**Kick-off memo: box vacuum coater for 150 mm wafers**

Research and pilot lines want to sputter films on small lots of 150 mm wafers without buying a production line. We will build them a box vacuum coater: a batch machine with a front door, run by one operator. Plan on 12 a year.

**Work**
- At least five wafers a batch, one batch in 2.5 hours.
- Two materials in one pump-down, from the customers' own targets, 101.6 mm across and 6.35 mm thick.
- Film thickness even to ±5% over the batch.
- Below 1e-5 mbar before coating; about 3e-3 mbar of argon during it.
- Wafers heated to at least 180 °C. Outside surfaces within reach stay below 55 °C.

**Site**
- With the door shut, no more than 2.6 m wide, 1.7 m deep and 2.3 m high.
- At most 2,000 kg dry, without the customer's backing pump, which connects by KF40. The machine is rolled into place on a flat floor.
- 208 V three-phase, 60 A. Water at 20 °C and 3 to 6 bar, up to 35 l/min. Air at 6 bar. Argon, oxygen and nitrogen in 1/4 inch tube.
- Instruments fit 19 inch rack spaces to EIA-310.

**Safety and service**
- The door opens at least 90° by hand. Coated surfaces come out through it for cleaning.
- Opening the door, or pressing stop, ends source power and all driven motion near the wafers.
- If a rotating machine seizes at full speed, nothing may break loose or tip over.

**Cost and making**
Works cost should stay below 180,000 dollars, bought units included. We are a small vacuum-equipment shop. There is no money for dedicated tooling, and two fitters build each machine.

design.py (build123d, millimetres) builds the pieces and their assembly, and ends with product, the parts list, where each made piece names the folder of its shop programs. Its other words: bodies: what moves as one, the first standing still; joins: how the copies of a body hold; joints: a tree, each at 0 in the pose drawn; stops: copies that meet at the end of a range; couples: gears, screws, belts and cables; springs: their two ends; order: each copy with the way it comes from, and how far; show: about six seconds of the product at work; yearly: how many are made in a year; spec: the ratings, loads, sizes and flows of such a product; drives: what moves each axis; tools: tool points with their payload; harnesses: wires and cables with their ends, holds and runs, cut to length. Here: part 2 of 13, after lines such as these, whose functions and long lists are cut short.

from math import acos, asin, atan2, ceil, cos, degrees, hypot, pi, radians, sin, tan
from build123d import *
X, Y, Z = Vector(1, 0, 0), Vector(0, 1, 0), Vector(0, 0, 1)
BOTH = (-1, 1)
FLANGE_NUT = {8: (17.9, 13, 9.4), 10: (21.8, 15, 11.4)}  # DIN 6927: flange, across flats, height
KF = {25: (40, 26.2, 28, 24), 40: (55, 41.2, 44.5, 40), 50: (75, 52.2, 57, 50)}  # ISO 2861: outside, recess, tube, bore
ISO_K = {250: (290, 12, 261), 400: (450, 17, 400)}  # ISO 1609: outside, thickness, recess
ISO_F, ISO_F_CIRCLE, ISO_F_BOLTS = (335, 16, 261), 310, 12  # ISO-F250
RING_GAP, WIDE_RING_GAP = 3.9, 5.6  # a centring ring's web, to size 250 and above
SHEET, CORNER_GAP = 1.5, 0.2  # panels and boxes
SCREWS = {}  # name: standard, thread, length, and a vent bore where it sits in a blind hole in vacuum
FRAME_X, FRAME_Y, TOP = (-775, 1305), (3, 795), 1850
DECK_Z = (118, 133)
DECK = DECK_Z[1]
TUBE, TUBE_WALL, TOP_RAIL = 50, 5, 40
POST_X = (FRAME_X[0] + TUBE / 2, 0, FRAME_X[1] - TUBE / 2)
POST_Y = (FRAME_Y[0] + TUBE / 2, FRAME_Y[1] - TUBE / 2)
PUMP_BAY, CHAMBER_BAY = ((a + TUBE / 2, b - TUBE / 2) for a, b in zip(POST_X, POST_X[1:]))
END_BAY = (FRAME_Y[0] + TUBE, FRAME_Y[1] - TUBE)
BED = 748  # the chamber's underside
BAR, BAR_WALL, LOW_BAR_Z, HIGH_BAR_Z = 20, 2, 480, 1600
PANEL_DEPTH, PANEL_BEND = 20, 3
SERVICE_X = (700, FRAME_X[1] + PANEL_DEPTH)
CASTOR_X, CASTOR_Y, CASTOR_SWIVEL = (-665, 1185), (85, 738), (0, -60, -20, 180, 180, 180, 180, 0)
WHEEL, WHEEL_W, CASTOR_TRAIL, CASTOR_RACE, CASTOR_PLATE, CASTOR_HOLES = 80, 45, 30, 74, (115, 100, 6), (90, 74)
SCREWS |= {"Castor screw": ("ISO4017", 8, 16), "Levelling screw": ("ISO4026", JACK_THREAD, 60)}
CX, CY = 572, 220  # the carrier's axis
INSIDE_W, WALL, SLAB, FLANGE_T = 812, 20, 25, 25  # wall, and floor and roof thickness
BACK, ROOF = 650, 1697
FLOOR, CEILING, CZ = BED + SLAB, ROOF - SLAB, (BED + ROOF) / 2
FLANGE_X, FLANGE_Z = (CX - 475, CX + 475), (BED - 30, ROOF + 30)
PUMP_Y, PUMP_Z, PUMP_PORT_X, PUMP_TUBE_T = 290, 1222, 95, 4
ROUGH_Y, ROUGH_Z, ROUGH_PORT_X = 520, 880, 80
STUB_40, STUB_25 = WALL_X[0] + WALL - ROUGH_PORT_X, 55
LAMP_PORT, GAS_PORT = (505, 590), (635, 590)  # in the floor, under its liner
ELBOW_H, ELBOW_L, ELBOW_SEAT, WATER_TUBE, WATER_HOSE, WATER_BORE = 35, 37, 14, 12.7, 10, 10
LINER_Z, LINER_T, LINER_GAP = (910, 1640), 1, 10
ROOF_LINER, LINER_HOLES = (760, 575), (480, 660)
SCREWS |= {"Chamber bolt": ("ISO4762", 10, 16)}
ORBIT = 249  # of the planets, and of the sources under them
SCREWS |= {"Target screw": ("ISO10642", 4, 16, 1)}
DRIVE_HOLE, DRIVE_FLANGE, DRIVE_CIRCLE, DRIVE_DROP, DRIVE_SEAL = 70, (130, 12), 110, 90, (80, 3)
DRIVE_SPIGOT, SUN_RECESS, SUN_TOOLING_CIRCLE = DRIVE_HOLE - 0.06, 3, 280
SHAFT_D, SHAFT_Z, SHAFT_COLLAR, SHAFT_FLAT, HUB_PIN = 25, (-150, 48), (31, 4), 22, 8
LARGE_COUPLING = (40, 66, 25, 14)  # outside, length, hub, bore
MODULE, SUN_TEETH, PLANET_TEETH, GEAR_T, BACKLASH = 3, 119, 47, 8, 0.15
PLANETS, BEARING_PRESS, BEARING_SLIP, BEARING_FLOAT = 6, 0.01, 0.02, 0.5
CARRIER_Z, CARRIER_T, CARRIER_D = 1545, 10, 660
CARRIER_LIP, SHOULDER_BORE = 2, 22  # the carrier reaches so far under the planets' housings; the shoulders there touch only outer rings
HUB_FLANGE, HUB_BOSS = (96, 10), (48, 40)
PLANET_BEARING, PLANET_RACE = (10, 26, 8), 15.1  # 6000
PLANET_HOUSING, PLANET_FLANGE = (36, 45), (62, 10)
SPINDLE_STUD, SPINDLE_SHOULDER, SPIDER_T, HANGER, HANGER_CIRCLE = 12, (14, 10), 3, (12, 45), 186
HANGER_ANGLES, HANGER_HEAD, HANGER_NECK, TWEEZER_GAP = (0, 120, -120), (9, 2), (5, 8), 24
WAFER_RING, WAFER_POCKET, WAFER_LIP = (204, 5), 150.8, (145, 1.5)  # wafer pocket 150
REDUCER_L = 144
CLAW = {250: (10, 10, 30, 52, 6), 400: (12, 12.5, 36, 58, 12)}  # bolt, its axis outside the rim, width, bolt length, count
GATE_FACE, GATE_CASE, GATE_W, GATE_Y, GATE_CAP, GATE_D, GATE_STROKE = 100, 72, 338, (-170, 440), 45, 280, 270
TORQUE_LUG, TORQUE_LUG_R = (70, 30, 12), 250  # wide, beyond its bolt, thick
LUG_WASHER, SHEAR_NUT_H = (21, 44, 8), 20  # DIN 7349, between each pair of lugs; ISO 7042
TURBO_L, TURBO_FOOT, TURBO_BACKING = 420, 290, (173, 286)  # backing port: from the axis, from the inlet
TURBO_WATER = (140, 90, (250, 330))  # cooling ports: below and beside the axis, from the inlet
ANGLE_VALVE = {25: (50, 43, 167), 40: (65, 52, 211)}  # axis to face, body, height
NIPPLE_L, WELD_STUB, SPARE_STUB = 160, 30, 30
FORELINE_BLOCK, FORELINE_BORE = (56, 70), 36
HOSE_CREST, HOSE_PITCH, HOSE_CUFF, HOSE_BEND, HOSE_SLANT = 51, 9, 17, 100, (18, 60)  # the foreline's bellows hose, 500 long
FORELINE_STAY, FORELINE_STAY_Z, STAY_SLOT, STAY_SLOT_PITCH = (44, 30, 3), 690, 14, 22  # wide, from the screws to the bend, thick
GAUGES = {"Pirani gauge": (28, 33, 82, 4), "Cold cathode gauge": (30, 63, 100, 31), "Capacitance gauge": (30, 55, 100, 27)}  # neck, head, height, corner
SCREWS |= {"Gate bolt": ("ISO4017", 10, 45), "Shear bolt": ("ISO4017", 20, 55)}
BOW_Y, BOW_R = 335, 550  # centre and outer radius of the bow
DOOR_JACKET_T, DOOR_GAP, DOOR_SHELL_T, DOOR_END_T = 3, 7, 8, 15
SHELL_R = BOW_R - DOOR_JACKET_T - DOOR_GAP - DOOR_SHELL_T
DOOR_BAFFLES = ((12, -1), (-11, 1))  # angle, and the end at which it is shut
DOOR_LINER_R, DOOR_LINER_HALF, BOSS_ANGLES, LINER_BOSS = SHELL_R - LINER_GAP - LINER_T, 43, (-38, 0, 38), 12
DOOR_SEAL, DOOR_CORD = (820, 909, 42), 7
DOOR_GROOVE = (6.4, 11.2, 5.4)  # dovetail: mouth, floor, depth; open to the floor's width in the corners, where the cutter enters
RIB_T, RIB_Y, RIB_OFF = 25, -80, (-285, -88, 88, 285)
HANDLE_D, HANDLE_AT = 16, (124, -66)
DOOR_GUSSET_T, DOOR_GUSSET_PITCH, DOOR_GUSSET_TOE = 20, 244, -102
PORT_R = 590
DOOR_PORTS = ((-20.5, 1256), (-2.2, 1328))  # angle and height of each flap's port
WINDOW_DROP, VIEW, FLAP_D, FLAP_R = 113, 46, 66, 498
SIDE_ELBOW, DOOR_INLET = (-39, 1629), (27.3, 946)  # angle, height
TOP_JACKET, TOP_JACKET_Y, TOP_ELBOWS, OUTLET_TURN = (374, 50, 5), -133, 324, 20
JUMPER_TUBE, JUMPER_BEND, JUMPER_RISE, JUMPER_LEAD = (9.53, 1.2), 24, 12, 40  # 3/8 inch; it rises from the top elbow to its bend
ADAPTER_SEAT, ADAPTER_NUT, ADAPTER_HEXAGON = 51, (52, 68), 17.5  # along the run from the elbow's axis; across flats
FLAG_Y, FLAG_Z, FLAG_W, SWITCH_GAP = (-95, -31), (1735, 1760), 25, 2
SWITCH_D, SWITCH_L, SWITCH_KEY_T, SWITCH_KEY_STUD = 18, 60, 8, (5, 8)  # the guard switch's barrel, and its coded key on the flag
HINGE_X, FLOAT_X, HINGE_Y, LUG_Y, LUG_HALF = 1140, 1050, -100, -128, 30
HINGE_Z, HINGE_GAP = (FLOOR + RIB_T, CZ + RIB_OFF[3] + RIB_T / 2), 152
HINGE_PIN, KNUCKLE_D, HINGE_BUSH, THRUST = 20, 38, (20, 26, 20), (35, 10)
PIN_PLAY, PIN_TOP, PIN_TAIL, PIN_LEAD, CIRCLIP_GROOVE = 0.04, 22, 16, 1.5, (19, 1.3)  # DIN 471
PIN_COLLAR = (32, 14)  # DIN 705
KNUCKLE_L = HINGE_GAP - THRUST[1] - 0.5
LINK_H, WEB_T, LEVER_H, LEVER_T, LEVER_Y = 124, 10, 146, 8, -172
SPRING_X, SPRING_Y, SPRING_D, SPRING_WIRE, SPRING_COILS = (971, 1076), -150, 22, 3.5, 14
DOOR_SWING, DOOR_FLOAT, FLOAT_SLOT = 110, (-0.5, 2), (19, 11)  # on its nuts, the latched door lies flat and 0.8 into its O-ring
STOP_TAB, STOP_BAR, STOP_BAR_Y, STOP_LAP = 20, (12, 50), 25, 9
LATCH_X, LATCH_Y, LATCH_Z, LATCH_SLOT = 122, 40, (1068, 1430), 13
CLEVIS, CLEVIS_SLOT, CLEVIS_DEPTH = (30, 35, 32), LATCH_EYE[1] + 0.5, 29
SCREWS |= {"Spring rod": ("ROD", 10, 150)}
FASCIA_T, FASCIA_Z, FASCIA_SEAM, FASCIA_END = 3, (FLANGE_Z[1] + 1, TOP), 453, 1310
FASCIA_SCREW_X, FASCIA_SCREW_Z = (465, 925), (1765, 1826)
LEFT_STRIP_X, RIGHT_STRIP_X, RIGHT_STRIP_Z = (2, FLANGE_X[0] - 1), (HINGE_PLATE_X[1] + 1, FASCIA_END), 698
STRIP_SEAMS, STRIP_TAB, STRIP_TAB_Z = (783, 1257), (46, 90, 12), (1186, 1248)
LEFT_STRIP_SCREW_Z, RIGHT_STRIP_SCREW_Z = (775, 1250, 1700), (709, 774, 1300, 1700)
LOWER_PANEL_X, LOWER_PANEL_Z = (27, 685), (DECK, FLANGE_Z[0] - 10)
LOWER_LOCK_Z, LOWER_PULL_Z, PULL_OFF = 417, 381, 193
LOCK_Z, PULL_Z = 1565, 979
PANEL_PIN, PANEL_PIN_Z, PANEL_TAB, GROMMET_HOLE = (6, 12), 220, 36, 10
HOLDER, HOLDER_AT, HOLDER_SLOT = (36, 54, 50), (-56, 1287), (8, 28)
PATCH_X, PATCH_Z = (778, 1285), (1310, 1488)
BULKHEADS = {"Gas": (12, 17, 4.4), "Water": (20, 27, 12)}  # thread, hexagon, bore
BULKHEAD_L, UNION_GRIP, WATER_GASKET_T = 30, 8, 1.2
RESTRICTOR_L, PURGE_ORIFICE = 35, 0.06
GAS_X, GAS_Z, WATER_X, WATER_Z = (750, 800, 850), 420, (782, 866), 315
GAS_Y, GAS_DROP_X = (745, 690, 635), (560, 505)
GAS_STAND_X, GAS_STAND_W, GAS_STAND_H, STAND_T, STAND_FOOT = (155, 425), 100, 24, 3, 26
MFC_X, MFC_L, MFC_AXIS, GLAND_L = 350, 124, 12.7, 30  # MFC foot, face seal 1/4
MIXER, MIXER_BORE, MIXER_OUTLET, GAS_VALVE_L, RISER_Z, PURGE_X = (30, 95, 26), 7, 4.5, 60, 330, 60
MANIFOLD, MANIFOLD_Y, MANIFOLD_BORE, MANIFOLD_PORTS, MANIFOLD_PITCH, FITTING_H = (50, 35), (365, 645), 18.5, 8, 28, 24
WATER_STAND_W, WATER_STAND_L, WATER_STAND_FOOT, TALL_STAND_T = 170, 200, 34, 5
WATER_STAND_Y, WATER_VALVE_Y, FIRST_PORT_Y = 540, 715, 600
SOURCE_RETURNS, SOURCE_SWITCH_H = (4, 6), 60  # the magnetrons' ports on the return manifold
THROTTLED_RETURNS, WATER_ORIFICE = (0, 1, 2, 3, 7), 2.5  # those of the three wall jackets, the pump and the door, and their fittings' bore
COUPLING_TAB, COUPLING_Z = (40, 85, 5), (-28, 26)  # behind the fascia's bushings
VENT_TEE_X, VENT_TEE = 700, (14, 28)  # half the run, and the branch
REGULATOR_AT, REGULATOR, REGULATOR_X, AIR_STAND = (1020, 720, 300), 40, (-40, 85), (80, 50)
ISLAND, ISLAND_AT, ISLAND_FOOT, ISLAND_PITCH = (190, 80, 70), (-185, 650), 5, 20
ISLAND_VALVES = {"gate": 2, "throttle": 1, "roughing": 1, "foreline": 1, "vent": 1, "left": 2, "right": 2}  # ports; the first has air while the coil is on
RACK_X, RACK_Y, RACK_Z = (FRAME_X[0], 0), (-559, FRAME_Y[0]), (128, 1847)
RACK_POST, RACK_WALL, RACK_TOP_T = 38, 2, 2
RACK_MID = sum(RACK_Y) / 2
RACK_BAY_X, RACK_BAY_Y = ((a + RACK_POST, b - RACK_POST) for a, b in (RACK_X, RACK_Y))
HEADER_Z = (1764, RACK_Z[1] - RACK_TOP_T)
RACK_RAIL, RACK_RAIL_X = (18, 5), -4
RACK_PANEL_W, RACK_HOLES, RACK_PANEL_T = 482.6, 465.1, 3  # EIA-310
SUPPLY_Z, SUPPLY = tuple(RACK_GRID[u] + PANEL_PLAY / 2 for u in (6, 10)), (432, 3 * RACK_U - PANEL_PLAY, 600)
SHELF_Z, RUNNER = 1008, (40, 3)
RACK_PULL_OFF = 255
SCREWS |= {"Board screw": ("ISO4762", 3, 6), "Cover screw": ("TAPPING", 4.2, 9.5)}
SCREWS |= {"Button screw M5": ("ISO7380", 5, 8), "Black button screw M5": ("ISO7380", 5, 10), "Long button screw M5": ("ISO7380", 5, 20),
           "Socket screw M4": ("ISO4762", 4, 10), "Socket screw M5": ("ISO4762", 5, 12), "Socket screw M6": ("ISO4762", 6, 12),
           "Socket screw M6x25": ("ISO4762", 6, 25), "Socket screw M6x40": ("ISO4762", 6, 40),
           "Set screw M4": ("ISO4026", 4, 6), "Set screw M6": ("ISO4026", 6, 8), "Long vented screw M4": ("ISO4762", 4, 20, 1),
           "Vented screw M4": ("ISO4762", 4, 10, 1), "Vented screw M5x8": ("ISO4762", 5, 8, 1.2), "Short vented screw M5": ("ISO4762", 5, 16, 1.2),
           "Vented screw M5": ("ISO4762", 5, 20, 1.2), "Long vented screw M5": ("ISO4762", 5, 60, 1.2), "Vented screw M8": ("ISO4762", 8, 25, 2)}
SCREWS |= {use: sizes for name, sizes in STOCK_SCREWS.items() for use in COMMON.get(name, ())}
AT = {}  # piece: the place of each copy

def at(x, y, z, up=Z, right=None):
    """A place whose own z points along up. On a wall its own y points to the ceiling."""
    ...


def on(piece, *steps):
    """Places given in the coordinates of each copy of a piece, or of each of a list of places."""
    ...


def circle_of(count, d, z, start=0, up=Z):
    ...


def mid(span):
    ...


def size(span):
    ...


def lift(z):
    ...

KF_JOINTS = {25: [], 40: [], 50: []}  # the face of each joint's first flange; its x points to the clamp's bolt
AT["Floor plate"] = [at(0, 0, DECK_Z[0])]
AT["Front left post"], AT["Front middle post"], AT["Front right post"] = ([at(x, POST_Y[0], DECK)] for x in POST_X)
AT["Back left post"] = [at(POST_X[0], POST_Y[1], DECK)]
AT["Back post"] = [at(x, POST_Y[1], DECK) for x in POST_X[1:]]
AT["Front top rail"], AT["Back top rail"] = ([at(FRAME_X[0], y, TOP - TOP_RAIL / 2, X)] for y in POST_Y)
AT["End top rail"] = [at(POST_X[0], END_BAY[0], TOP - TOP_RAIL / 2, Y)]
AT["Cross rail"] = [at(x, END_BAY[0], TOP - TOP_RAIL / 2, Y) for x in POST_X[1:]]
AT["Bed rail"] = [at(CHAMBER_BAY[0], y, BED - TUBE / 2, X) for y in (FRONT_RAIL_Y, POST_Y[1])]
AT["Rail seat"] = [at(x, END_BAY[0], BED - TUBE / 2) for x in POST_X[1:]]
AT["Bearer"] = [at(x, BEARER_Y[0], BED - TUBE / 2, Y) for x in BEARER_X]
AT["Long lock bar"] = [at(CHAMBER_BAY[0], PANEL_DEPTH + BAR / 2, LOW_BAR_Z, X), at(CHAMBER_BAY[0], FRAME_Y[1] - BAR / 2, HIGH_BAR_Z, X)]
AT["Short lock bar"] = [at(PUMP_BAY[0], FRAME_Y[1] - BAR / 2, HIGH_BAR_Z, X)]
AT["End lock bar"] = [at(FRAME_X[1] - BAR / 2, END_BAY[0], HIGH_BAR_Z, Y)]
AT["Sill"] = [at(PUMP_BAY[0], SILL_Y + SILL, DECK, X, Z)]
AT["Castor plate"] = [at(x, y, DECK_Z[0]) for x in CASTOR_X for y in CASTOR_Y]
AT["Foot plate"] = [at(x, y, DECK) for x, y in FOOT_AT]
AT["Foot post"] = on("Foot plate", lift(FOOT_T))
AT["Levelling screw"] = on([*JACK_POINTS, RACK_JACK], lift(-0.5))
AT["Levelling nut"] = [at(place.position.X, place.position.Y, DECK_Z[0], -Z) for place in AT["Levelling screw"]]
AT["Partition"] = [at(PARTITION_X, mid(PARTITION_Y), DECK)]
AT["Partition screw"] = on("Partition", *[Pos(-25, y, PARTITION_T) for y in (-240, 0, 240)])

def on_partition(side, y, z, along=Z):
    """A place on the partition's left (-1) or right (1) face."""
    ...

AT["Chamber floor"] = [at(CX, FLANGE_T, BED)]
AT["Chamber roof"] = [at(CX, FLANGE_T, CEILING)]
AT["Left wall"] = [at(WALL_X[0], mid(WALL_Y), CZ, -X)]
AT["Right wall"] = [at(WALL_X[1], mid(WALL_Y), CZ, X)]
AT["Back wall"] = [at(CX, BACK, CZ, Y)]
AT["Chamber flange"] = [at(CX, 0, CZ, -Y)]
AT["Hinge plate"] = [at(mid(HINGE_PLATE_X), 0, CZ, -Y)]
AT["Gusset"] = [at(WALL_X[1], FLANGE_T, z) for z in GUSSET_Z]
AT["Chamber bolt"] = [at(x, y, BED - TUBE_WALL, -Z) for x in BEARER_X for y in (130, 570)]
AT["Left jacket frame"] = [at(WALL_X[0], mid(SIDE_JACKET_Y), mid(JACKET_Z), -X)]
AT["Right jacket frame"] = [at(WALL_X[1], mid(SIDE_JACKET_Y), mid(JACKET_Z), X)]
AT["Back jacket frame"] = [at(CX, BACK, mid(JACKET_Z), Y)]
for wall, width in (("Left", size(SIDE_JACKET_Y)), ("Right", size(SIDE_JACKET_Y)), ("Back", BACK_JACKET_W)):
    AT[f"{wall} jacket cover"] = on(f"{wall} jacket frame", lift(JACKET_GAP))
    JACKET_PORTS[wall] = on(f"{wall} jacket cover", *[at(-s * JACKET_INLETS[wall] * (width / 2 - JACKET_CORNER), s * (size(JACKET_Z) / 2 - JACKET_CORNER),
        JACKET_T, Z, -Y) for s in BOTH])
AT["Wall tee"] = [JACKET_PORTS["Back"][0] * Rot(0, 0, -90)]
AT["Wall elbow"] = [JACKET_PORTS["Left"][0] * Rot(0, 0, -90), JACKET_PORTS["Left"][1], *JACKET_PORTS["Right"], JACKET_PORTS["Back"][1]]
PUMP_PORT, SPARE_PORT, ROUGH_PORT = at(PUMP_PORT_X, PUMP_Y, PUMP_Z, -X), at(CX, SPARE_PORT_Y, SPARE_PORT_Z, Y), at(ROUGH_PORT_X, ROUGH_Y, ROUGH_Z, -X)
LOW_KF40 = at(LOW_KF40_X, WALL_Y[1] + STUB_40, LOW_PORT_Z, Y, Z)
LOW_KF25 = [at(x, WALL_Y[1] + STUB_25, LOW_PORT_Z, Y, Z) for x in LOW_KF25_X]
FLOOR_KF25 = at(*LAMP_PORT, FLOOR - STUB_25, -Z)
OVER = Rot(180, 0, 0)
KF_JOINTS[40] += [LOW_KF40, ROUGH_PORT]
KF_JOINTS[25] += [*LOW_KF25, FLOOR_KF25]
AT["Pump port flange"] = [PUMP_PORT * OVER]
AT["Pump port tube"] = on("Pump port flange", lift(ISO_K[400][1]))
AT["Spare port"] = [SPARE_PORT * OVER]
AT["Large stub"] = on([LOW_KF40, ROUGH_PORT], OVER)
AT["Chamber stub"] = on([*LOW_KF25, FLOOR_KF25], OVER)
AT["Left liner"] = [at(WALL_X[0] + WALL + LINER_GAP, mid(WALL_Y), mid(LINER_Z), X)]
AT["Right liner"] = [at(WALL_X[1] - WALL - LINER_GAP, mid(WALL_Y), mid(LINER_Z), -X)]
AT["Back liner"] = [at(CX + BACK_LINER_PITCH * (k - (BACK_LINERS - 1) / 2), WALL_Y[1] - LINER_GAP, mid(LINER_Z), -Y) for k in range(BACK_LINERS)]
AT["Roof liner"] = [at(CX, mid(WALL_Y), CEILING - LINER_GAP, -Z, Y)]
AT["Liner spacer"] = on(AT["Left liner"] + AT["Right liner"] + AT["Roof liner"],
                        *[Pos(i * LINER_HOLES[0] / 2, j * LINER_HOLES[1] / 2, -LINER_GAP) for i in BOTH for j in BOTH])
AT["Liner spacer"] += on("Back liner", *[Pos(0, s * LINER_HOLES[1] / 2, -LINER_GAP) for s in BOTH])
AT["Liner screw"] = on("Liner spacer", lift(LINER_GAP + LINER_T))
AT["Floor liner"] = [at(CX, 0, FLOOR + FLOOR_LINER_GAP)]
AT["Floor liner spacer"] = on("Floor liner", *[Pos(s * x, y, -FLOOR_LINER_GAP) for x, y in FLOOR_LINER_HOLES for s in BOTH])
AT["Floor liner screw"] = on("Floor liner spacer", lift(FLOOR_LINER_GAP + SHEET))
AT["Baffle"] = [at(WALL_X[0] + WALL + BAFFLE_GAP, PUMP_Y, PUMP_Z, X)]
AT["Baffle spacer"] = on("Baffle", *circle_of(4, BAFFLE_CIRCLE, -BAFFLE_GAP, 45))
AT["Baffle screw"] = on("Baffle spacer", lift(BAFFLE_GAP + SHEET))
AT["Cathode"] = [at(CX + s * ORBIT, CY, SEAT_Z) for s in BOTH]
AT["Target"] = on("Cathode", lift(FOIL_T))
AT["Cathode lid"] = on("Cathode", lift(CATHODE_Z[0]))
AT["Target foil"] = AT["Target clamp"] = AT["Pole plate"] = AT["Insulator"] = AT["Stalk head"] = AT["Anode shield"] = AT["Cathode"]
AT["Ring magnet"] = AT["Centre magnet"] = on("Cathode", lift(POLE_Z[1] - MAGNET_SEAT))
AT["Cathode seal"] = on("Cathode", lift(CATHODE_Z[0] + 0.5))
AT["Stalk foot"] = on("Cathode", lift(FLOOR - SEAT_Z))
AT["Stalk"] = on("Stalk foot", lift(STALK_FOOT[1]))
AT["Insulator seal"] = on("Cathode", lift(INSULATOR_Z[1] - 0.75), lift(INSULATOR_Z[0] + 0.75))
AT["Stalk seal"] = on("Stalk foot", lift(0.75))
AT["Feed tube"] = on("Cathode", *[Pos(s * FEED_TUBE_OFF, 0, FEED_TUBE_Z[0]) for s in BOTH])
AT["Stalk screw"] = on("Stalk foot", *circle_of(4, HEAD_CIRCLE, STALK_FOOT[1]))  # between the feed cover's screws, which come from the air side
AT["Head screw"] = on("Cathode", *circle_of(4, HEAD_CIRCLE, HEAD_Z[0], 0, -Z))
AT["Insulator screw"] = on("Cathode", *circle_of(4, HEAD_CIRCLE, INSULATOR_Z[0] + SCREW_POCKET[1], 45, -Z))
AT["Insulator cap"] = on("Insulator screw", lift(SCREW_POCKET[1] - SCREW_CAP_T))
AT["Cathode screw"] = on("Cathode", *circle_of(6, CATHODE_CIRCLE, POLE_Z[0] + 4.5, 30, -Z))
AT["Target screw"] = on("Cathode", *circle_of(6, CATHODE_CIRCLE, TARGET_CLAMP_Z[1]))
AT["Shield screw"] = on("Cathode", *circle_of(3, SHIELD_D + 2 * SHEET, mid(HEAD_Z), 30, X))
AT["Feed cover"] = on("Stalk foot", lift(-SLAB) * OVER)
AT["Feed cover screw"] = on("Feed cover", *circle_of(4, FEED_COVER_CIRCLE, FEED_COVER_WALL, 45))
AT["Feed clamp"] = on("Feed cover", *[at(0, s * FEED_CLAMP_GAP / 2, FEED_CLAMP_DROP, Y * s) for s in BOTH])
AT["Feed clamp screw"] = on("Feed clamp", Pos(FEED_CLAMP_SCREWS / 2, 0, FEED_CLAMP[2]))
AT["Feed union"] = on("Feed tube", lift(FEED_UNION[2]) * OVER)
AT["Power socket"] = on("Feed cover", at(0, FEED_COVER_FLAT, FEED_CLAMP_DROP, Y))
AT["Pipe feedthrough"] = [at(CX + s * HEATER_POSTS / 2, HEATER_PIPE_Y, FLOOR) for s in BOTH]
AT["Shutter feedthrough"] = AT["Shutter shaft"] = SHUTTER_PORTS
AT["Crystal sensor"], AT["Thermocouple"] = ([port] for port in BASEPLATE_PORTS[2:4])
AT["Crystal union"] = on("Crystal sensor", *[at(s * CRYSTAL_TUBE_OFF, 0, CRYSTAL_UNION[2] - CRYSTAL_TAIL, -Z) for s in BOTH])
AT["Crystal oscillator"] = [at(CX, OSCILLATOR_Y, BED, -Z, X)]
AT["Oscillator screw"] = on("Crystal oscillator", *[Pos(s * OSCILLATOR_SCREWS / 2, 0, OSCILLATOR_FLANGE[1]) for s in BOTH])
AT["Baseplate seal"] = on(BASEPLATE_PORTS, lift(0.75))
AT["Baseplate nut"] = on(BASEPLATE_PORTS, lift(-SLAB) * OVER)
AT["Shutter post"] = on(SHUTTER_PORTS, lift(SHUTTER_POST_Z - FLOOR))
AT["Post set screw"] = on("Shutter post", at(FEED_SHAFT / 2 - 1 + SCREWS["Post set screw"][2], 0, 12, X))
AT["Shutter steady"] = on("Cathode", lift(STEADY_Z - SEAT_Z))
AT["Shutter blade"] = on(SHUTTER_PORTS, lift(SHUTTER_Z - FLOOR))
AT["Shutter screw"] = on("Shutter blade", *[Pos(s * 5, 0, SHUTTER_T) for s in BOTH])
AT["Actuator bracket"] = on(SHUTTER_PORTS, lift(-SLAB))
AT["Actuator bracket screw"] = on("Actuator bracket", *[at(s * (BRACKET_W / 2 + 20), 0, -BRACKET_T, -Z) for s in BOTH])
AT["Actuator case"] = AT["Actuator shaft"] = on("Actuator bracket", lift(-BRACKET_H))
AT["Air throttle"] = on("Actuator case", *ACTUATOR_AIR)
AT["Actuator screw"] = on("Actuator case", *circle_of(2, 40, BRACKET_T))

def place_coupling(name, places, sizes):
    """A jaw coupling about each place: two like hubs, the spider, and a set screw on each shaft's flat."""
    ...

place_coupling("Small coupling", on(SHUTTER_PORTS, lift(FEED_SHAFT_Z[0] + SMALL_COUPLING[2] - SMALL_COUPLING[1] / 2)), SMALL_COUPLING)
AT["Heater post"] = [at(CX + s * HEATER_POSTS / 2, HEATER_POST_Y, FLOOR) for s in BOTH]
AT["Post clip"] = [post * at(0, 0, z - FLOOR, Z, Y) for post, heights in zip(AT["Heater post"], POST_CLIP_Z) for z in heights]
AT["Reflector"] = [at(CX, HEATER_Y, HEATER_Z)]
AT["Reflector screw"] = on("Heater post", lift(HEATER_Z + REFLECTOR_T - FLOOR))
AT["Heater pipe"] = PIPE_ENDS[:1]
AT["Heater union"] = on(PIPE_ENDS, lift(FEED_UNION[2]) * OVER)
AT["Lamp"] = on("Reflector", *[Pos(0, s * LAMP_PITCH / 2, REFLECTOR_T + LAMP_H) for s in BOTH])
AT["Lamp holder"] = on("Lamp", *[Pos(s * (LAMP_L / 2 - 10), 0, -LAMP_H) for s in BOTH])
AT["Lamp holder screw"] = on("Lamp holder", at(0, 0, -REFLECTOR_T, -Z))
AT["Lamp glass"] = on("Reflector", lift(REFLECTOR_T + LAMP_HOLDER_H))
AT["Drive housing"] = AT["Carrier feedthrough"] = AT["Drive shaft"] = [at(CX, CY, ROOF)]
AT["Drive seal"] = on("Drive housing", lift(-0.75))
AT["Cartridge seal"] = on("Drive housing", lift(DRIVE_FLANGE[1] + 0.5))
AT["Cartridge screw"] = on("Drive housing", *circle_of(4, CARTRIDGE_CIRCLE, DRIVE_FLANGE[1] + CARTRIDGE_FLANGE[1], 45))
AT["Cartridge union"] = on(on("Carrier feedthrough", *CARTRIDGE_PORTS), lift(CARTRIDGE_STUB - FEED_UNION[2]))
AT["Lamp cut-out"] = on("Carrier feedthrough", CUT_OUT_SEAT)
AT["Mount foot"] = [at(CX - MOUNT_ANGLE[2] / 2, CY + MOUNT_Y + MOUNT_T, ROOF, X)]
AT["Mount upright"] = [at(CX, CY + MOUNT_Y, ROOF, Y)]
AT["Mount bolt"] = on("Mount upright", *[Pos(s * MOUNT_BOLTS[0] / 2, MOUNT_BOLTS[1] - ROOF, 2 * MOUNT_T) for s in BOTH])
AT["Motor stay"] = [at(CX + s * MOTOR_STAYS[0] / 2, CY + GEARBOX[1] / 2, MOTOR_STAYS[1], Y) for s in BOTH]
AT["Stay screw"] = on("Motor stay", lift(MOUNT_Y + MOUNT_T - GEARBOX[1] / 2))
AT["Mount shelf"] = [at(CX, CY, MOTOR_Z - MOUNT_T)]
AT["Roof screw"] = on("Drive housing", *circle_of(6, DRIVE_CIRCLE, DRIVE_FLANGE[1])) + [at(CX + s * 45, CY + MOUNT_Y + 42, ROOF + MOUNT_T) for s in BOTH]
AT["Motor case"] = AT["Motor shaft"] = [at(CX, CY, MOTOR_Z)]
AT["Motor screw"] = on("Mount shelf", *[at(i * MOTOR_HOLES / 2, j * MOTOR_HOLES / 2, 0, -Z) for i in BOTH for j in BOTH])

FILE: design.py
place_coupling("Large coupling", on("Drive shaft", lift(SHAFT_Z[1] - LARGE_COUPLING[2] + LARGE_COUPLING[1] / 2)), LARGE_COUPLING)
GEAR_Z = ROOF - DRIVE_DROP + SUN_RECESS - GEAR_T
SPINDLE_Z = (0.5 - SPINDLE_SHOULDER[1] - SPIDER_T, GEAR_Z - CARRIER_Z + GEAR_T - 0.5)  # between its two studs
AT["Sun gear"] = [at(CX, CY, GEAR_Z)]
AT["Sun screw"] = on("Sun gear", *circle_of(4, 56, 0, 45, -Z))
SUN_TOOLING = circle_of(3, SUN_TOOLING_CIRCLE, 0, 30)  # holes by which it is screwed down for milling
AT["Carrier"] = [at(CX, CY, CARRIER_Z)]
AT["Carrier hub"] = on("Carrier", lift(CARRIER_T))
AT["Hub pin"] = on("Carrier hub", at(0, HUB_BOSS[0] / 2 - 1.5, 24, -Y))
AT["Carrier screw"] = on("Carrier", *circle_of(6, 74, -CARRIER_LIP, 0, -Z))
AT["Planet housing"] = on("Carrier", *circle_of(PLANETS, 2 * ORBIT, 0))
AT["Planet housing screw"] = on("Planet housing", *circle_of(3, 50, CARRIER_T + PLANET_FLANGE[1], 60))
AT["Planet bearing inner"] = AT["Planet bearing outer"] = on("Planet housing", lift(0), lift(PLANET_HOUSING[1] - PLANET_BEARING[2]))
AT["Planet sleeve"] = on("Planet housing", lift(PLANET_BEARING[2]))
AT["Gear spacer"] = on("Planet housing", lift(PLANET_HOUSING[1]))
AT["Planet spindle"] = [place * Rot(0, 0, 360 / PLANET_TEETH * (k * SUN_TEETH / PLANETS % 1)) for k, place in enumerate(AT["Planet housing"])]
AT["Planet gear"] = on("Planet spindle", lift(GEAR_Z - CARRIER_Z))
AT["Gear nut"] = on("Planet gear", lift(GEAR_T))
AT["Spider"] = on("Planet spindle", lift(-SPINDLE_SHOULDER[1] - SPIDER_T))
AT["Spider nut"] = on("Spider", OVER)
AT["Hanger"] = on("Spider", *[Rot(0, 0, angle) * Pos(HANGER_CIRCLE / 2, 0, -HANGER[1]) for angle in HANGER_ANGLES])
AT["Wafer ring"] = on("Spider", lift(-HANGER[1]))
AT["Hanger screw"] = on("Hanger", lift(HANGER[1] + SPIDER_T))
AT["Wafer"] = on("Wafer ring", lift(WAFER_LIP[1]))


# ---- Pumping line and gauges
NEXT = lift(RING_GAP)


def side_port(dn):
    """An angle valve's side face, looking out."""
    return at(ANGLE_VALVE[dn][0], 0, ANGLE_VALVE[dn][0], X)


AT["Reducer plate"] = [PUMP_PORT * lift(WIDE_RING_GAP)]
AT["Reducer tube"] = on("Reducer plate", lift(ISO_K[400][1]))
AT["Reducer flange"] = on("Reducer plate", lift(REDUCER_L) * OVER)
AT["Gate valve body"] = AT["Gate valve gate"] = AT["Gate valve actuator"] = on("Reducer plate", lift(REDUCER_L + RING_GAP))
AT["Turbopump case"] = AT["Turbopump foot"] = AT["Turbopump drive"] = AT["Turbopump rotor"] = on("Gate valve body", lift(GATE_FACE + RING_GAP) * Rot(0, 0, -90))
GATE_AIR = [at(x, GATE_Y[1] - 20, (GATE_FACE + GATE_CASE) / 2 + 25, -Y) for x in (-100, -80, -60)]
TURBO_PORTS = [at(*TURBO_WATER[:2], z, X) for z in TURBO_WATER[2]]
AT["Gate bolt"] = on(AT["Reducer flange"] + AT["Turbopump case"], *circle_of(ISO_F_BOLTS, ISO_F_CIRCLE, ISO_F[1], 180 / ISO_F_BOLTS))
AT["Centring ring 400"] = AT["Centring seal 400"] = [PUMP_PORT * lift(WIDE_RING_GAP / 2)]
AT["Spare port cover"] = [SPARE_PORT * NEXT]
AT["Centring ring 250"] = AT["Centring seal 250"] = on(AT["Spare port cover"] + AT["Gate valve body"] + AT["Turbopump case"], lift(-RING_GAP / 2))
for dn in CLAW:
    AT[f"Claw clamp {dn}"] = AT[f"Counter claw {dn}"] = on(AT[f"Centring ring {dn}"][:1], *circle_of(CLAW[dn][4], ISO_K[dn][0], 0, 180 / CLAW[dn][4]))
    AT[f"Outer ring {dn}"] = AT[f"Centring ring {dn}"]
LUG_PAIRS = on("Centring ring 400", *circle_of(2, 2 * TORQUE_LUG_R, 0, 90))
AT["Torque lug"] = on(LUG_PAIRS, OVER * lift(LUG_WASHER[2] / 2)) + on(LUG_PAIRS, lift(LUG_WASHER[2] / 2))
AT["Lug washer"] = on(LUG_PAIRS, lift(-LUG_WASHER[2] / 2))
AT["Shear nut"], AT["Shear bolt"] = (on(lugs, lift(TORQUE_LUG[2])) for lugs in (AT["Torque lug"][:2], AT["Torque lug"][2:]))
AT["Roughing nipple"] = [ROUGH_PORT * NEXT]
ROUGH_INLET = ROUGH_PORT * lift(RING_GAP + NIPPLE_L)
BACKING_PORT = AT["Turbopump foot"][0] * at(TURBO_BACKING[0], 0, TURBO_BACKING[1], X)
ROUGH_VALVE, FORELINE_VALVE = ROUGH_INLET * NEXT * Rot(0, 0, -90), BACKING_PORT * NEXT * Rot(0, 180, 0) * side_port(40).inverse()
AT["Angle valve body"] = AT["Angle valve actuator"] = [ROUGH_VALVE, FORELINE_VALVE]
ROUGH_OUTLET, FORELINE_OUTLET = ROUGH_VALVE * side_port(40), FORELINE_VALVE * OVER
TEE = (ROUGH_OUTLET * lift(RING_GAP + WELD_STUB + FORELINE_BLOCK[1] / 2)).position
FOREPUMP_PORT = at(*(TEE - Z * (FORELINE_BLOCK[1] / 2 + WELD_STUB)), -Z)
SPARE_KF40 = AT["Spare port cover"][0] * lift(ISO_K[250][1] + SPARE_STUB)
AT["Foreline block"] = [at(*TEE)]
FORELINE_INLET = at(*(TEE - Y * (FORELINE_BLOCK[0] / 2 + WELD_STUB)), -Y)
AT["Weld flange"] = [ROUGH_OUTLET * NEXT, FOREPUMP_PORT * OVER, FORELINE_INLET * OVER, SPARE_KF40 * OVER]
HOSE_FLANGES = on([FORELINE_OUTLET, FORELINE_INLET], NEXT)
FORELINE_START, FORELINE_END = (place.position for place in HOSE_FLANGES)
FORELINE = [FORELINE_START, (TEE.X - HOSE_SLANT[0], PUMP_Y, FORELINE_START.Z), (TEE.X, PUMP_Y + HOSE_SLANT[1], TEE.Z), FORELINE_END]
AT["Foreline hose"] = [at(*FORELINE_START)]
AT["Foreline stay"] = [on_partition(1, TEE.Y, FORELINE_STAY_Z)]
AT["Foreline stay screw"] = on("Foreline stay", *[Pos(0, s * STAY_SLOT_PITCH / 2, FORELINE_STAY[2]) for s in BOTH])
AT["Blank flange"] = [SPARE_KF40 * NEXT]
AT["Relief valve"] = [LOW_KF40 * NEXT]
FORELINE_KF25 = at(*(TEE + Y * (FORELINE_BLOCK[0] / 2 + STUB_25)), Y, -Z)
AT["Gauge flange"] = [FORELINE_KF25 * OVER]
for gauge, ports in zip(GAUGES, ([LOW_KF25[0], FORELINE_KF25], LOW_KF25[1:2], LOW_KF25[2:3])):
    AT[gauge] = on(ports, NEXT)
AT["Vent valve"] = [LOW_KF25[3] * NEXT * Rot(0, 0, -90) * Rot(0, 180, 0) * side_port(25).inverse()]
VENT_INLET = AT["Vent valve"][0] * OVER * Rot(0, 0, 90)
AT["Vent adapter"] = [VENT_INLET * NEXT]
AT["Lamp feedthrough"] = [FLOOR_KF25 * NEXT]
KF_JOINTS[40] += [SPARE_KF40, ROUGH_INLET, ROUGH_OUTLET, BACKING_PORT, FORELINE_OUTLET * Rot(0, 0, 90), FORELINE_INLET]
KF_JOINTS[25] += [VENT_INLET, FORELINE_KF25]


# ---- Door, hinges and latches
def on_bow(angle, z, r, right=None):
    out = Vector(sin(radians(angle)), -cos(radians(angle)), 0)
    return at(CX + r * out.X, BOW_Y + r * out.Y, z, out, right)


AT["Door flange"] = [at(CX, 0, CZ, -Y)]
AT["Door seal"] = on("Door flange", lift(DOOR_GROOVE[2] - DOOR_CORD / 2))
AT["Door shell"] = AT["Door jacket"] = [at(CX, BOW_Y, CZ)]
AT["Door end"] = [at(CX, BOW_Y, z) for z in (FLOOR, CEILING - DOOR_END_T)]
AT["Door baffle"] = [at(*on_bow(angle, CZ + end * 25, BOW_R - DOOR_JACKET_T - DOOR_GAP / 2).position) for angle, end in DOOR_BAFFLES]
AT["Door sill"], AT["Door bar"] = ([at(CX, 0, z)] for z in (BED, CEILING))
AT["Door rib"] = [at(CX, 0, CZ + off, -Z, -X) for off in RIB_OFF] + [at(CX, 0, CZ + off) for off in RIB_OFF[1:3]]
AT["Door lug"] = [at(CX, 0, z) for z in (HINGE_Z[0] + HINGE_GAP + RIB_T / 2, HINGE_Z[1] - RIB_T / 2)]
AT["Long door lug"] = [at(CX, 0, HINGE_Z[0] - RIB_T / 2)]
AT["Door gusset"] = [at(CX + s * DOOR_GUSSET_PITCH / 2, 0, z, X * up, Y) for z, up in ((FLOOR, -1), (CEILING, 1)) for s in BOTH]
AT["Door liner"] = [at(CX, BOW_Y, mid(LINER_Z))]
AT["Liner boss"] = [on_bow(angle, mid(LINER_Z) + s * LINER_HOLES[1] / 2, SHELL_R) * OVER for angle in BOSS_ANGLES for s in BOTH]
AT["Door liner screw"] = on("Liner boss", lift(LINER_GAP + LINER_T))
AT["Door handle"] = [at(*HANDLE_AT, CZ + RIB_OFF[1] + RIB_T / 2)]
AT["Spring plate"] = [at(SPRING_X[0], SPRING_Y, z + HINGE_GAP / 2, -X) for z in HINGE_Z]
AT["Spring plate"][1] *= lift(LEVER_T) * OVER
AT["Switch flag"] = [at(CX, 0, ROOF, X)]
AT["Switch key"] = [at(CX, FLAG_Y[1], mid(FLAG_Z), Y)]
AT["Top jacket frame"] = [at(CX, TOP_JACKET_Y, CEILING)]
AT["Top jacket cover"] = on("Top jacket frame", lift(TOP_JACKET[2]))
JUMPER_Z = CEILING + TOP_JACKET[2] + DOOR_JACKET_T + ELBOW_H
JUMPER_CORNER, JUMPER_END = on_bow(SIDE_ELBOW[0], JUMPER_Z, BOW_R + ELBOW_H).position, Vector(CX - TOP_ELBOWS / 2, TOP_JACKET_Y, JUMPER_Z)
JUMPER_WAY = (JUMPER_CORNER - JUMPER_END).normalized()
JUMPER = [on_bow(SIDE_ELBOW[0], SIDE_ELBOW[1] + ADAPTER_SEAT, BOW_R + ELBOW_H).position, JUMPER_CORNER + Z * JUMPER_RISE,
          JUMPER_END + JUMPER_WAY * (ADAPTER_SEAT + JUMPER_LEAD), JUMPER_END + JUMPER_WAY * ADAPTER_SEAT]
AT["Door elbow"] = [on_bow(*SIDE_ELBOW, BOW_R, Z), at(*(JUMPER_END - Z * ELBOW_H), Z, JUMPER_WAY),
                    at(CX + TOP_ELBOWS / 2, TOP_JACKET_Y, JUMPER_Z - ELBOW_H) * Rot(0, 0, OUTLET_TURN)]
AT["Tube adapter"] = on(AT["Door elbow"][:2], at(0, 0, ELBOW_H, X))
AT["Water jumper"] = [at(*JUMPER[0])]
AT["Door inlet"] = [on_bow(*DOOR_INLET, BOW_R)]
FLAP_PORTS = [on_bow(angle, z, PORT_R) for angle, z in DOOR_PORTS]
WINDOW_PORTS = on(FLAP_PORTS, Pos(0, -WINDOW_DROP))
KF_JOINTS[50] += FLAP_PORTS + WINDOW_PORTS
AT["Door stub"] = on(KF_JOINTS[50], OVER)
AT["Viewport flange"] = AT["Viewport glass"] = on(WINDOW_PORTS, NEXT)
AT["Star feedthrough"] = AT["Star knob"] = [FLAP_PORTS[0] * NEXT]
AT["Barrel feedthrough"] = AT["Barrel knob"] = [FLAP_PORTS[1] * NEXT]
AT["Window flap"] = on(FLAP_PORTS, lift(FLAP_R - PORT_R - SHEET))
AT["Flap hub"] = on("Window flap", lift(SHEET))
AT["Flap set screw"] = on("Flap hub", at(8, 0, 7, X))
for dn, ports in KF_JOINTS.items():
    AT[f"Centring ring {dn}"] = AT[f"Centring seal {dn}"] = AT[f"KF clamp bolt {dn}"] = on(ports, lift(RING_GAP / 2))

AT["KF clamp bolt 50"] = [place * Rot(0, turn, 0) for place, turn in zip(AT["KF clamp bolt 50"], (180, 180, 180, 0))]
for dn in KF:
    AT[f"KF clamp {dn}"] = on(f"KF clamp bolt {dn}", Pos(), OVER)
AT["KF clamp 50"], AT["Lapped clamp 50"] = (on([AT["KF clamp bolt 50"][k] for k in ports], Pos(), OVER) for ports in ((0, 3), (1, 2)))
HINGES = [at(HINGE_X, HINGE_Y, z) for z in HINGE_Z]
FLOATS = [at(FLOAT_X, HINGE_Y, z) for z in HINGE_Z]
AT["Hinge lug"] = on(HINGES, lift(-RIB_T), lift(HINGE_GAP))
AT["Knuckle"] = on(HINGES, lift(THRUST[1]), Pos(FLOAT_X - HINGE_X, 0, 0.5))
AT["Hinge bush"] = on("Knuckle", lift(HINGE_BUSH[2]) * OVER, lift(KNUCKLE_L - HINGE_BUSH[2]))
AT["Link web"] = on(HINGES, at((FLOAT_X - HINGE_X) / 2, 0, HINGE_GAP / 2, -Y))
AT["Link lever"] = [at(SPRING_X[1], SPRING_Y, z + HINGE_GAP / 2, X) for z in HINGE_Z]
AT["Stop tab"] = [place * at(s * KNUCKLE_D / 2, 0, HINGE_GAP / 2, Z, X * s) for pair in zip(HINGES, FLOATS) for place, s in zip(pair, (1, -1))]
SWUNG_TAB = Vector(KNUCKLE_D / 2 + STOP_TAB, WEB_T / 2).rotate(Axis.Z, DOOR_SWING)  # the edge of each tab that meets its bar
FLOATED_TAB = Vector(-KNUCKLE_D / 2 - STOP_TAB, WEB_T / 2).rotate(Axis.Z, -DOOR_FLOAT[1])
AT["Stop bar"] = on(HINGES, Pos(SWUNG_TAB.X, STOP_BAR_Y)) + on(FLOATS, Pos(STOP_LAP - KNUCKLE_D / 2 - STOP_TAB, FLOATED_TAB.Y))
AT["Thrust bearing seat"] = AT["Thrust bearing race"] = HINGES + on(FLOATS, lift(HINGE_GAP) * OVER)
AT["Hinge pin"] = on(HINGES + FLOATS, lift(HINGE_GAP + RIB_T))
AT["Pin collar"] = AT["Hinge pin"]
AT["Collar set screw"] = on("Pin collar", at(0, (HINGE_PIN - PIN_PLAY) / 2 + SCREWS["Collar set screw"][2], PIN_COLLAR[1] / 2, Y))
AT["Hinge circlip"] = on(HINGES + FLOATS, lift(-RIB_T - 1.4))
AT["Door spring"] = [at(SPRING_X[0], SPRING_Y, z + HINGE_GAP / 2, X) for z in HINGE_Z]
AT["Spring rod"] = on("Link lever", lift(LEVER_T + 14))
SPRING_NUT_PLAY = (HINGE_Y - SPRING_Y + FLANGE_NUT[10][0] / 2) * tan(radians(-DOOR_FLOAT[0]))
AT["Spring nut"] = on("Door spring", lift(-LEVER_T - SPRING_NUT_PLAY) * OVER) + on("Link lever", lift(LEVER_T))
AT["Latch clevis"] = AT["Latch bolt"] = [at(LATCH_X, LATCH_Y, z) for z in LATCH_Z]
AT["Latch pin"] = on("Latch clevis", lift(-CLEVIS[2] / 2))
AT["Latch knob"] = [at(LATCH_X, -FLANGE_T, z, -Y) for z in LATCH_Z]


# ---- Fascias and panels
AT["Left fascia"] = [at(2, 0, FASCIA_Z[0], -Y)]
AT["Right fascia"] = [at(FASCIA_SEAM + 1, 0, FASCIA_Z[0], -Y)]
AT["Left strip"] = [at(LEFT_STRIP_X[0], 0, FLANGE_Z[0], -Y)]
AT["Lower right strip"], AT["Right strip"], AT["Upper right strip"] = ([at(RIGHT_STRIP_X[0], 0, z, -Y)] for z in (RIGHT_STRIP_Z, *STRIP_SEAMS))
AT["Strip tab"] = [at(CHAMBER_BAY[1], FASCIA_T, mid(STRIP_TAB_Z), -Y)]
AT["Fascia tab"] = [at(x, FASCIA_T, TOP - TOP_RAIL, -Y) for x in FASCIA_SCREW_X]
AT["Fascia screw"] = [at(x, 0, z, -Y) for x, heights in (*((x, FASCIA_SCREW_Z) for x in FASCIA_SCREW_X), (POST_X[2], RIGHT_STRIP_SCREW_Z + FASCIA_SCREW_Z),
    (RIGHT_STRIP_X[0] + 12, STRIP_TAB_Z)) for z in heights]
AT["Strip screw"] = [at(12, 0, z, -Y) for z in LEFT_STRIP_SCREW_Z + FASCIA_SCREW_Z] + [at(POST_X[2], 0, STRIP_SEAMS[0] + 47, -Y)]
AT["Large bushing"] = [at(1095, 0, 1766, -Y)]
AT["Small bushing"] = [at(1230, 0, 976, -Y)]
AT["Door switch"] = [at(CX, FLAG_Y[1] + SWITCH_KEY_T + SWITCH_GAP, mid(FLAG_Z), -Y)]
AT["Switch nut"] = [at(CX, 0, mid(FLAG_Z), -Y), at(CX, FASCIA_T, mid(FLAG_Z), Y)]
END_X = FRAME_X[0] - FASCIA_T
AT["End plate"] = [at(END_X, mid(FRAME_Y), (DECK + TOP) / 2, -X)]
AT["End plate screw"] = ([at(END_X, y, TOP - TOP_RAIL / 2, -X) for y in (95, 380)] + [at(END_X, POST_Y[0], z, -X)
    for z in (160, 660, 1246)] + [at(END_X, POST_Y[1], 160, -X)])
AT["Lower panel"] = [at(mid(LOWER_PANEL_X), 0, mid(LOWER_PANEL_Z), -Y)]
AT["End panel"] = [at(FRAME_X[1] + PANEL_DEPTH, mid(FRAME_Y), (DECK + TOP) / 2, X)]
AT["Rack side panel"] = [at(mid(RACK_X), RACK_Y[0] - PANEL_DEPTH, mid(RACK_Z), -Y)]
SERVICE_Y = FRAME_Y[1] + PANEL_DEPTH
AT["Service panel"] = [at(mid(SERVICE_X), SERVICE_Y, (DECK + TOP) / 2, Y)]
AT["Patch plate"] = [at(mid(PATCH_X), SERVICE_Y, mid(PATCH_Z), Y)]
AT["Service bushing"] = [at(860, SERVICE_Y, 564, Y)]
AT["Service panel screw"] = [at(x, SERVICE_Y - 12, DECK + SHEET) for x in (740, 1080)]
PANELS = {"Lower panel": (LOWER_LOCK_Z, LOWER_PULL_Z, PULL_OFF), "End panel": (LOCK_Z, PULL_Z, RACK_PULL_OFF),
          "Rack side panel": (LOCK_Z, PULL_Z, RACK_PULL_OFF), "Service panel": (LOCK_Z, PULL_Z, PULL_OFF)}
AT["Panel lock barrel"] = [AT[panel][0] * Pos(0, z - AT[panel][0].position.Z) for panel, (z, _, _) in PANELS.items()]
AT["Pull"] = [AT[panel][0] * Pos(s * off, z - AT[panel][0].position.Z) for panel, (_, z, off) in PANELS.items() for s in BOTH]
PANEL_PINS = ((size(LOWER_PANEL_X), LOW_BAR_Z), (size(FRAME_Y) - 2, PANEL_PIN_Z), (size(RACK_X), PANEL_PIN_Z))  # each panel's width, and the height of its pins
AT["Panel pin"] = [AT[panel][0] * Pos(s * (w / 2 - SHEET - PANEL_TAB / 2), z - AT[panel][0].position.Z, -PANEL_DEPTH) * Rot(0, 0, 90 - 90 * s)
                   for panel, (w, z) in zip(PANELS, PANEL_PINS) for s in BOTH]
AT["Panel tab"] = AT["Panel grommet"] = on("Panel pin", lift(3))
AT["Slotted holder"] = [at(HOLDER_AT[0], RACK_Y[0] - PANEL_DEPTH, HOLDER_AT[1], -Y)]
AT["Holder screw"] = on("Slotted holder", *[at(-6, s * 16, -SHEET, -Z) for s in BOTH])


# ---- Gas, water and air
AT["Gas bulkhead"] = [at(x, SERVICE_Y, GAS_Z, Y) for x in GAS_X]
AT["Water bulkhead"] = [at(x, SERVICE_Y, WATER_Z, Y) for x in WATER_X]
for line in BULKHEADS:
    AT[f"{line} bulkhead nut"] = on(f"{line} bulkhead", lift(-SHEET) * OVER)
GAS_DECK, MIXER_X, MIXER_Y = DECK + GAS_STAND_H, MFC_X - MFC_L / 2 - GLAND_L - GAS_VALVE_L - MIXER[0] / 2, mid(GAS_Y)
AT["Gas stand"] = [at(mid(GAS_STAND_X), MIXER_Y, DECK, Z, Y)]
AT["Flow controller"] = [at(MFC_X, y, GAS_DECK) for y in GAS_Y[:2]]
AT["Gas mixer"] = [at(MIXER_X, MIXER_Y, GAS_DECK)]
AT["Mixer plug"] = on("Gas mixer", at(0, MIXER[1] / 2, MFC_AXIS, Y))
AT["Gas part screw"] = (on("Flow controller", *[at(s * 34.5, s * 9, -STAND_T, -Z) for s in BOTH])
                        + on("Gas mixer", *[at(-8, s * 38, -STAND_T, -Z) for s in BOTH]))
VALVE_PORTS = [at(MIXER_X + MIXER[0] / 2, y, GAS_DECK + MFC_AXIS, X, Z) for y in GAS_Y[:2]] + [at(*(TEE + X * (FORELINE_BLOCK[0] / 2)), X, -Z)]
AT["Gas valve"] = on(VALVE_PORTS, lift(GLAND_L))
AT["Purge restrictor"] = on(AT["Gas valve"][2:], lift(GAS_VALVE_L))
AT["Line gland"] = on("Flow controller", at(MFC_L / 2, 0, MFC_AXIS, X))
AT["Mixer gland"], AT["Purge gland"] = on(AT["Gas valve"][:2], OVER), on(AT["Gas valve"][2:], OVER)
AT["Gas union nut"] = on("Gas bulkhead", lift(-BULKHEAD_L))
AT["Water gasket"] = on("Water bulkhead", lift(-BULKHEAD_L - (1 + WATER_GASKET_T) / 2))
INLET_Y = SERVICE_Y - BULKHEAD_L
GAS_LINES = {name: [(x, INLET_Y + UNION_GRIP, GAS_Z), (x, y, GAS_Z), (drop, y, GAS_Z), (drop, y, GAS_DECK + MFC_AXIS),
                    (MFC_X + MFC_L / 2 + GLAND_L, y, GAS_DECK + MFC_AXIS)]
             for name, x, y, drop in zip(("Argon line", "Oxygen line"), GAS_X, GAS_Y, GAS_DROP_X)}
GAS_LINES["Nitrogen line"] = [(GAS_X[2], INLET_Y + UNION_GRIP, GAS_Z), (GAS_X[2], GAS_Y[2], GAS_Z), (VENT_TEE_X + VENT_TEE[0], GAS_Y[2], GAS_Z)]
GAS_LINES["Purge line"] = [(VENT_TEE_X - VENT_TEE[0], GAS_Y[2], GAS_Z), (PURGE_X, GAS_Y[2], GAS_Z), (PURGE_X, ROUGH_Y, GAS_Z), (PURGE_X, ROUGH_Y, TEE.Z),
                           TEE + X * (FORELINE_BLOCK[0] / 2 + GLAND_L + GAS_VALVE_L + RESTRICTOR_L)]
GAS_LINES["Process gas line"] = [(MIXER_X, MIXER_Y, GAS_DECK + MIXER[2]), (MIXER_X, MIXER_Y, RISER_Z), (GAS_PORT[0], MIXER_Y, RISER_Z),
                                 (*GAS_PORT, RISER_Z), (*GAS_PORT, FLOOR)]
AT |= {name: [at(*points[0])] for name, points in GAS_LINES.items()}
AT["Vent tee"] = [at(VENT_TEE_X, GAS_Y[2], GAS_Z)]
AT["Water stand"] = [at(mid(WATER_X), WATER_STAND_Y, DECK, Z, X * s) for s in BOTH]
AT["Stand screw"] = [place for stand, toe, t in (("Gas stand", GAS_STAND_W / 2 + STAND_FOOT, STAND_T),
                                                 ("Water stand", WATER_STAND_W / 2 + WATER_STAND_FOOT, TALL_STAND_T))
                     for place in on(AT[stand][:1], *[Pos(i * (toe - 9), j * 75, t) for i in BOTH for j in BOTH])]
AT["Water manifold"] = [at(x, mid(MANIFOLD_Y), WATER_Z) for x in WATER_X]
AT["Manifold screw"] = [at(x + s * 18, WATER_STAND_Y + s * 80, WATER_Z + MANIFOLD[1] / 2) for x in WATER_X for s in BOTH]
WATER_PORTS = [[at(x, FIRST_PORT_Y - k * MANIFOLD_PITCH, WATER_Z + MANIFOLD[1] / 2) for k in range(MANIFOLD_PORTS)] for x in WATER_X]  # supply, return
AT["Source flow switch"] = [WATER_PORTS[1][k] for k in SOURCE_RETURNS]
AT["Orifice fitting"] = [WATER_PORTS[1][k] for k in THROTTLED_RETURNS]
OPEN_RETURNS = [k for k in range(MANIFOLD_PORTS) if k not in THROTTLED_RETURNS]

AT["Water fitting"] = WATER_PORTS[0][:-1] + [WATER_PORTS[1][k] * lift(SOURCE_SWITCH_H * (k in SOURCE_RETURNS)) for k in OPEN_RETURNS]
AT["Water gauge"] = WATER_PORTS[0][-1:]
AT["Drain screw"] = on("Water manifold", at(0, -size(MANIFOLD_Y) / 2, 0, -Y))
AT["Coupling tab"] = [at(place.position.X, END_BAY[0], place.position.Z, Y, side) for place, side in zip(AT["Small bushing"] + AT["Large bushing"], (X, Z))]
AT["Door coupling"] = on("Coupling tab", lift(COUPLING_TAB[2]))
AT["Coupling nut"] = on("Coupling tab", OVER)
AT["Water regulator"], AT["Check valve"] = ([at(x, MANIFOLD_Y[1], WATER_Z, Y, Z)] for x in WATER_X)
AT["Water valve"], AT["Flow switch"] = ([at(x, WATER_VALVE_Y, WATER_Z, Y, -Z)] for x in WATER_X)
AT["Valve island"] = [at(*ISLAND_AT, DECK, Z, -Y)]
ISLAND_PORTS = {f"{valve} {port}": Pos(ISLAND_PITCH * (k - (len(ISLAND_VALVES) - 1) / 2), s * 12, ISLAND[2])
                for k, (valve, count) in enumerate(ISLAND_VALVES.items()) for port, s in zip(("open", "shut")[:count], BOTH)}
ISLAND_INLET = at(ISLAND[0] / 2 - 17, 25, 21, X)
AT["Island screw"] = on("Valve island", *[Pos(s * (ISLAND[0] / 2 - 8), 0, ISLAND_FOOT) for s in BOTH])
AT["Air regulator"] = [at(*REGULATOR_AT)]
AT["Air stand"] = [at(REGULATOR_AT[0], REGULATOR_AT[1] + REGULATOR / 2, DECK)]
AT["Regulator screw"] = on("Air regulator", *[at(s * 12, REGULATOR / 2 + TALL_STAND_T, 10, Y) for s in BOTH])
AT["Stand screw"] += on("Air stand", *[Pos(s * 28, 14 - AIR_STAND[1], TALL_STAND_T) for s in BOTH])


# ---- Rack
RACK_POST_X, RACK_POST_Y = ((a + RACK_POST / 2, b - RACK_POST / 2) for a, b in (RACK_X, RACK_Y))
AT["Rack base"] = [at(mid(RACK_X), RACK_MID, DECK_Z[0])]
AT["Rack front post"] = [at(RACK_POST_X[1], RACK_POST_Y[0], RACK_Z[0])]
AT["Rack rear post"] = [at(RACK_POST_X[0], RACK_POST_Y[0], RACK_Z[0])]
AT["Rack inner post"] = [at(x, RACK_POST_Y[1], RACK_Z[0]) for x in RACK_POST_X]
AT["Rack bolt"] = [at(x + 5, RACK_Y[1] - RACK_WALL, z, -Y) for x in RACK_POST_X for z in (330, 1120, 1450)]
AT["Rack side rail"] = [at(RACK_BAY_X[0], y, z, X) for y in RACK_POST_Y for z in (RACK_Z[0] + RACK_POST / 2, HEADER_Z[1] - RACK_POST / 2)]
AT["Rack sill"] = [at(x, y, RACK_Z[0] + RACK_POST / 2, Y * s) for x, y, s in zip(RACK_POST_X, RACK_BAY_Y[::-1], BOTH)]
AT["Rack lock bar"] = [at(RACK_BAY_X[0], RACK_Y[0] + BAR / 2, HIGH_BAR_Z, X)]
AT["Rack top"] = [at(mid(RACK_X), RACK_MID, HEADER_Z[1])]
AT["Rack header"] = [at(RACK_X[1], RACK_MID, mid(HEADER_Z), X)]
AT["Rack rear header"] = [at(RACK_X[0], RACK_MID, mid(HEADER_Z), -X)]
AT["Rack rail"] = [at(RACK_RAIL_X - RACK_RAIL[1] / 2, y, RACK_Z[0] + RACK_POST, X * s) for y, s in zip(RACK_BAY_Y, (1, -1))]
AT["Rack shelf"] = [at(mid(RACK_X) - 4, RACK_MID, SHELF_Z)]
RUNNER_X = (RACK_X[0] + 10, -15)
AT["Rack runner"] = [at(x, y, z + 2, X * s, -Z) for z in SUPPLY_Z for x, y, s in zip(RUNNER_X, RACK_BAY_Y, (1, -1))]
AT["Castor plate"] += [at(x, y, DECK_Z[0]) for x in (RACK_X[0] + 90, RACK_X[1] - 90) for y in (RACK_Y[0] + 95, RACK_Y[1] - 95)]
AT["Castor fork"] = [place * Rot(0, 0, angle) for place, angle in zip(AT["Castor plate"], CASTOR_SWIVEL)]
AT["Castor wheel"] = on("Castor fork", at(-CASTOR_TRAIL, 0, WHEEL / 2 - DECK_Z[0], Y))
AT["Castor screw"] = on("Castor plate", *[at(i * CASTOR_HOLES[0] / 2, j * CASTOR_HOLES[1] / 2, -CASTOR_PLATE[2], -Z) for i in BOTH for j in BOTH])
RACK_FACE = RACK_RAIL_X + RACK_PANEL_T
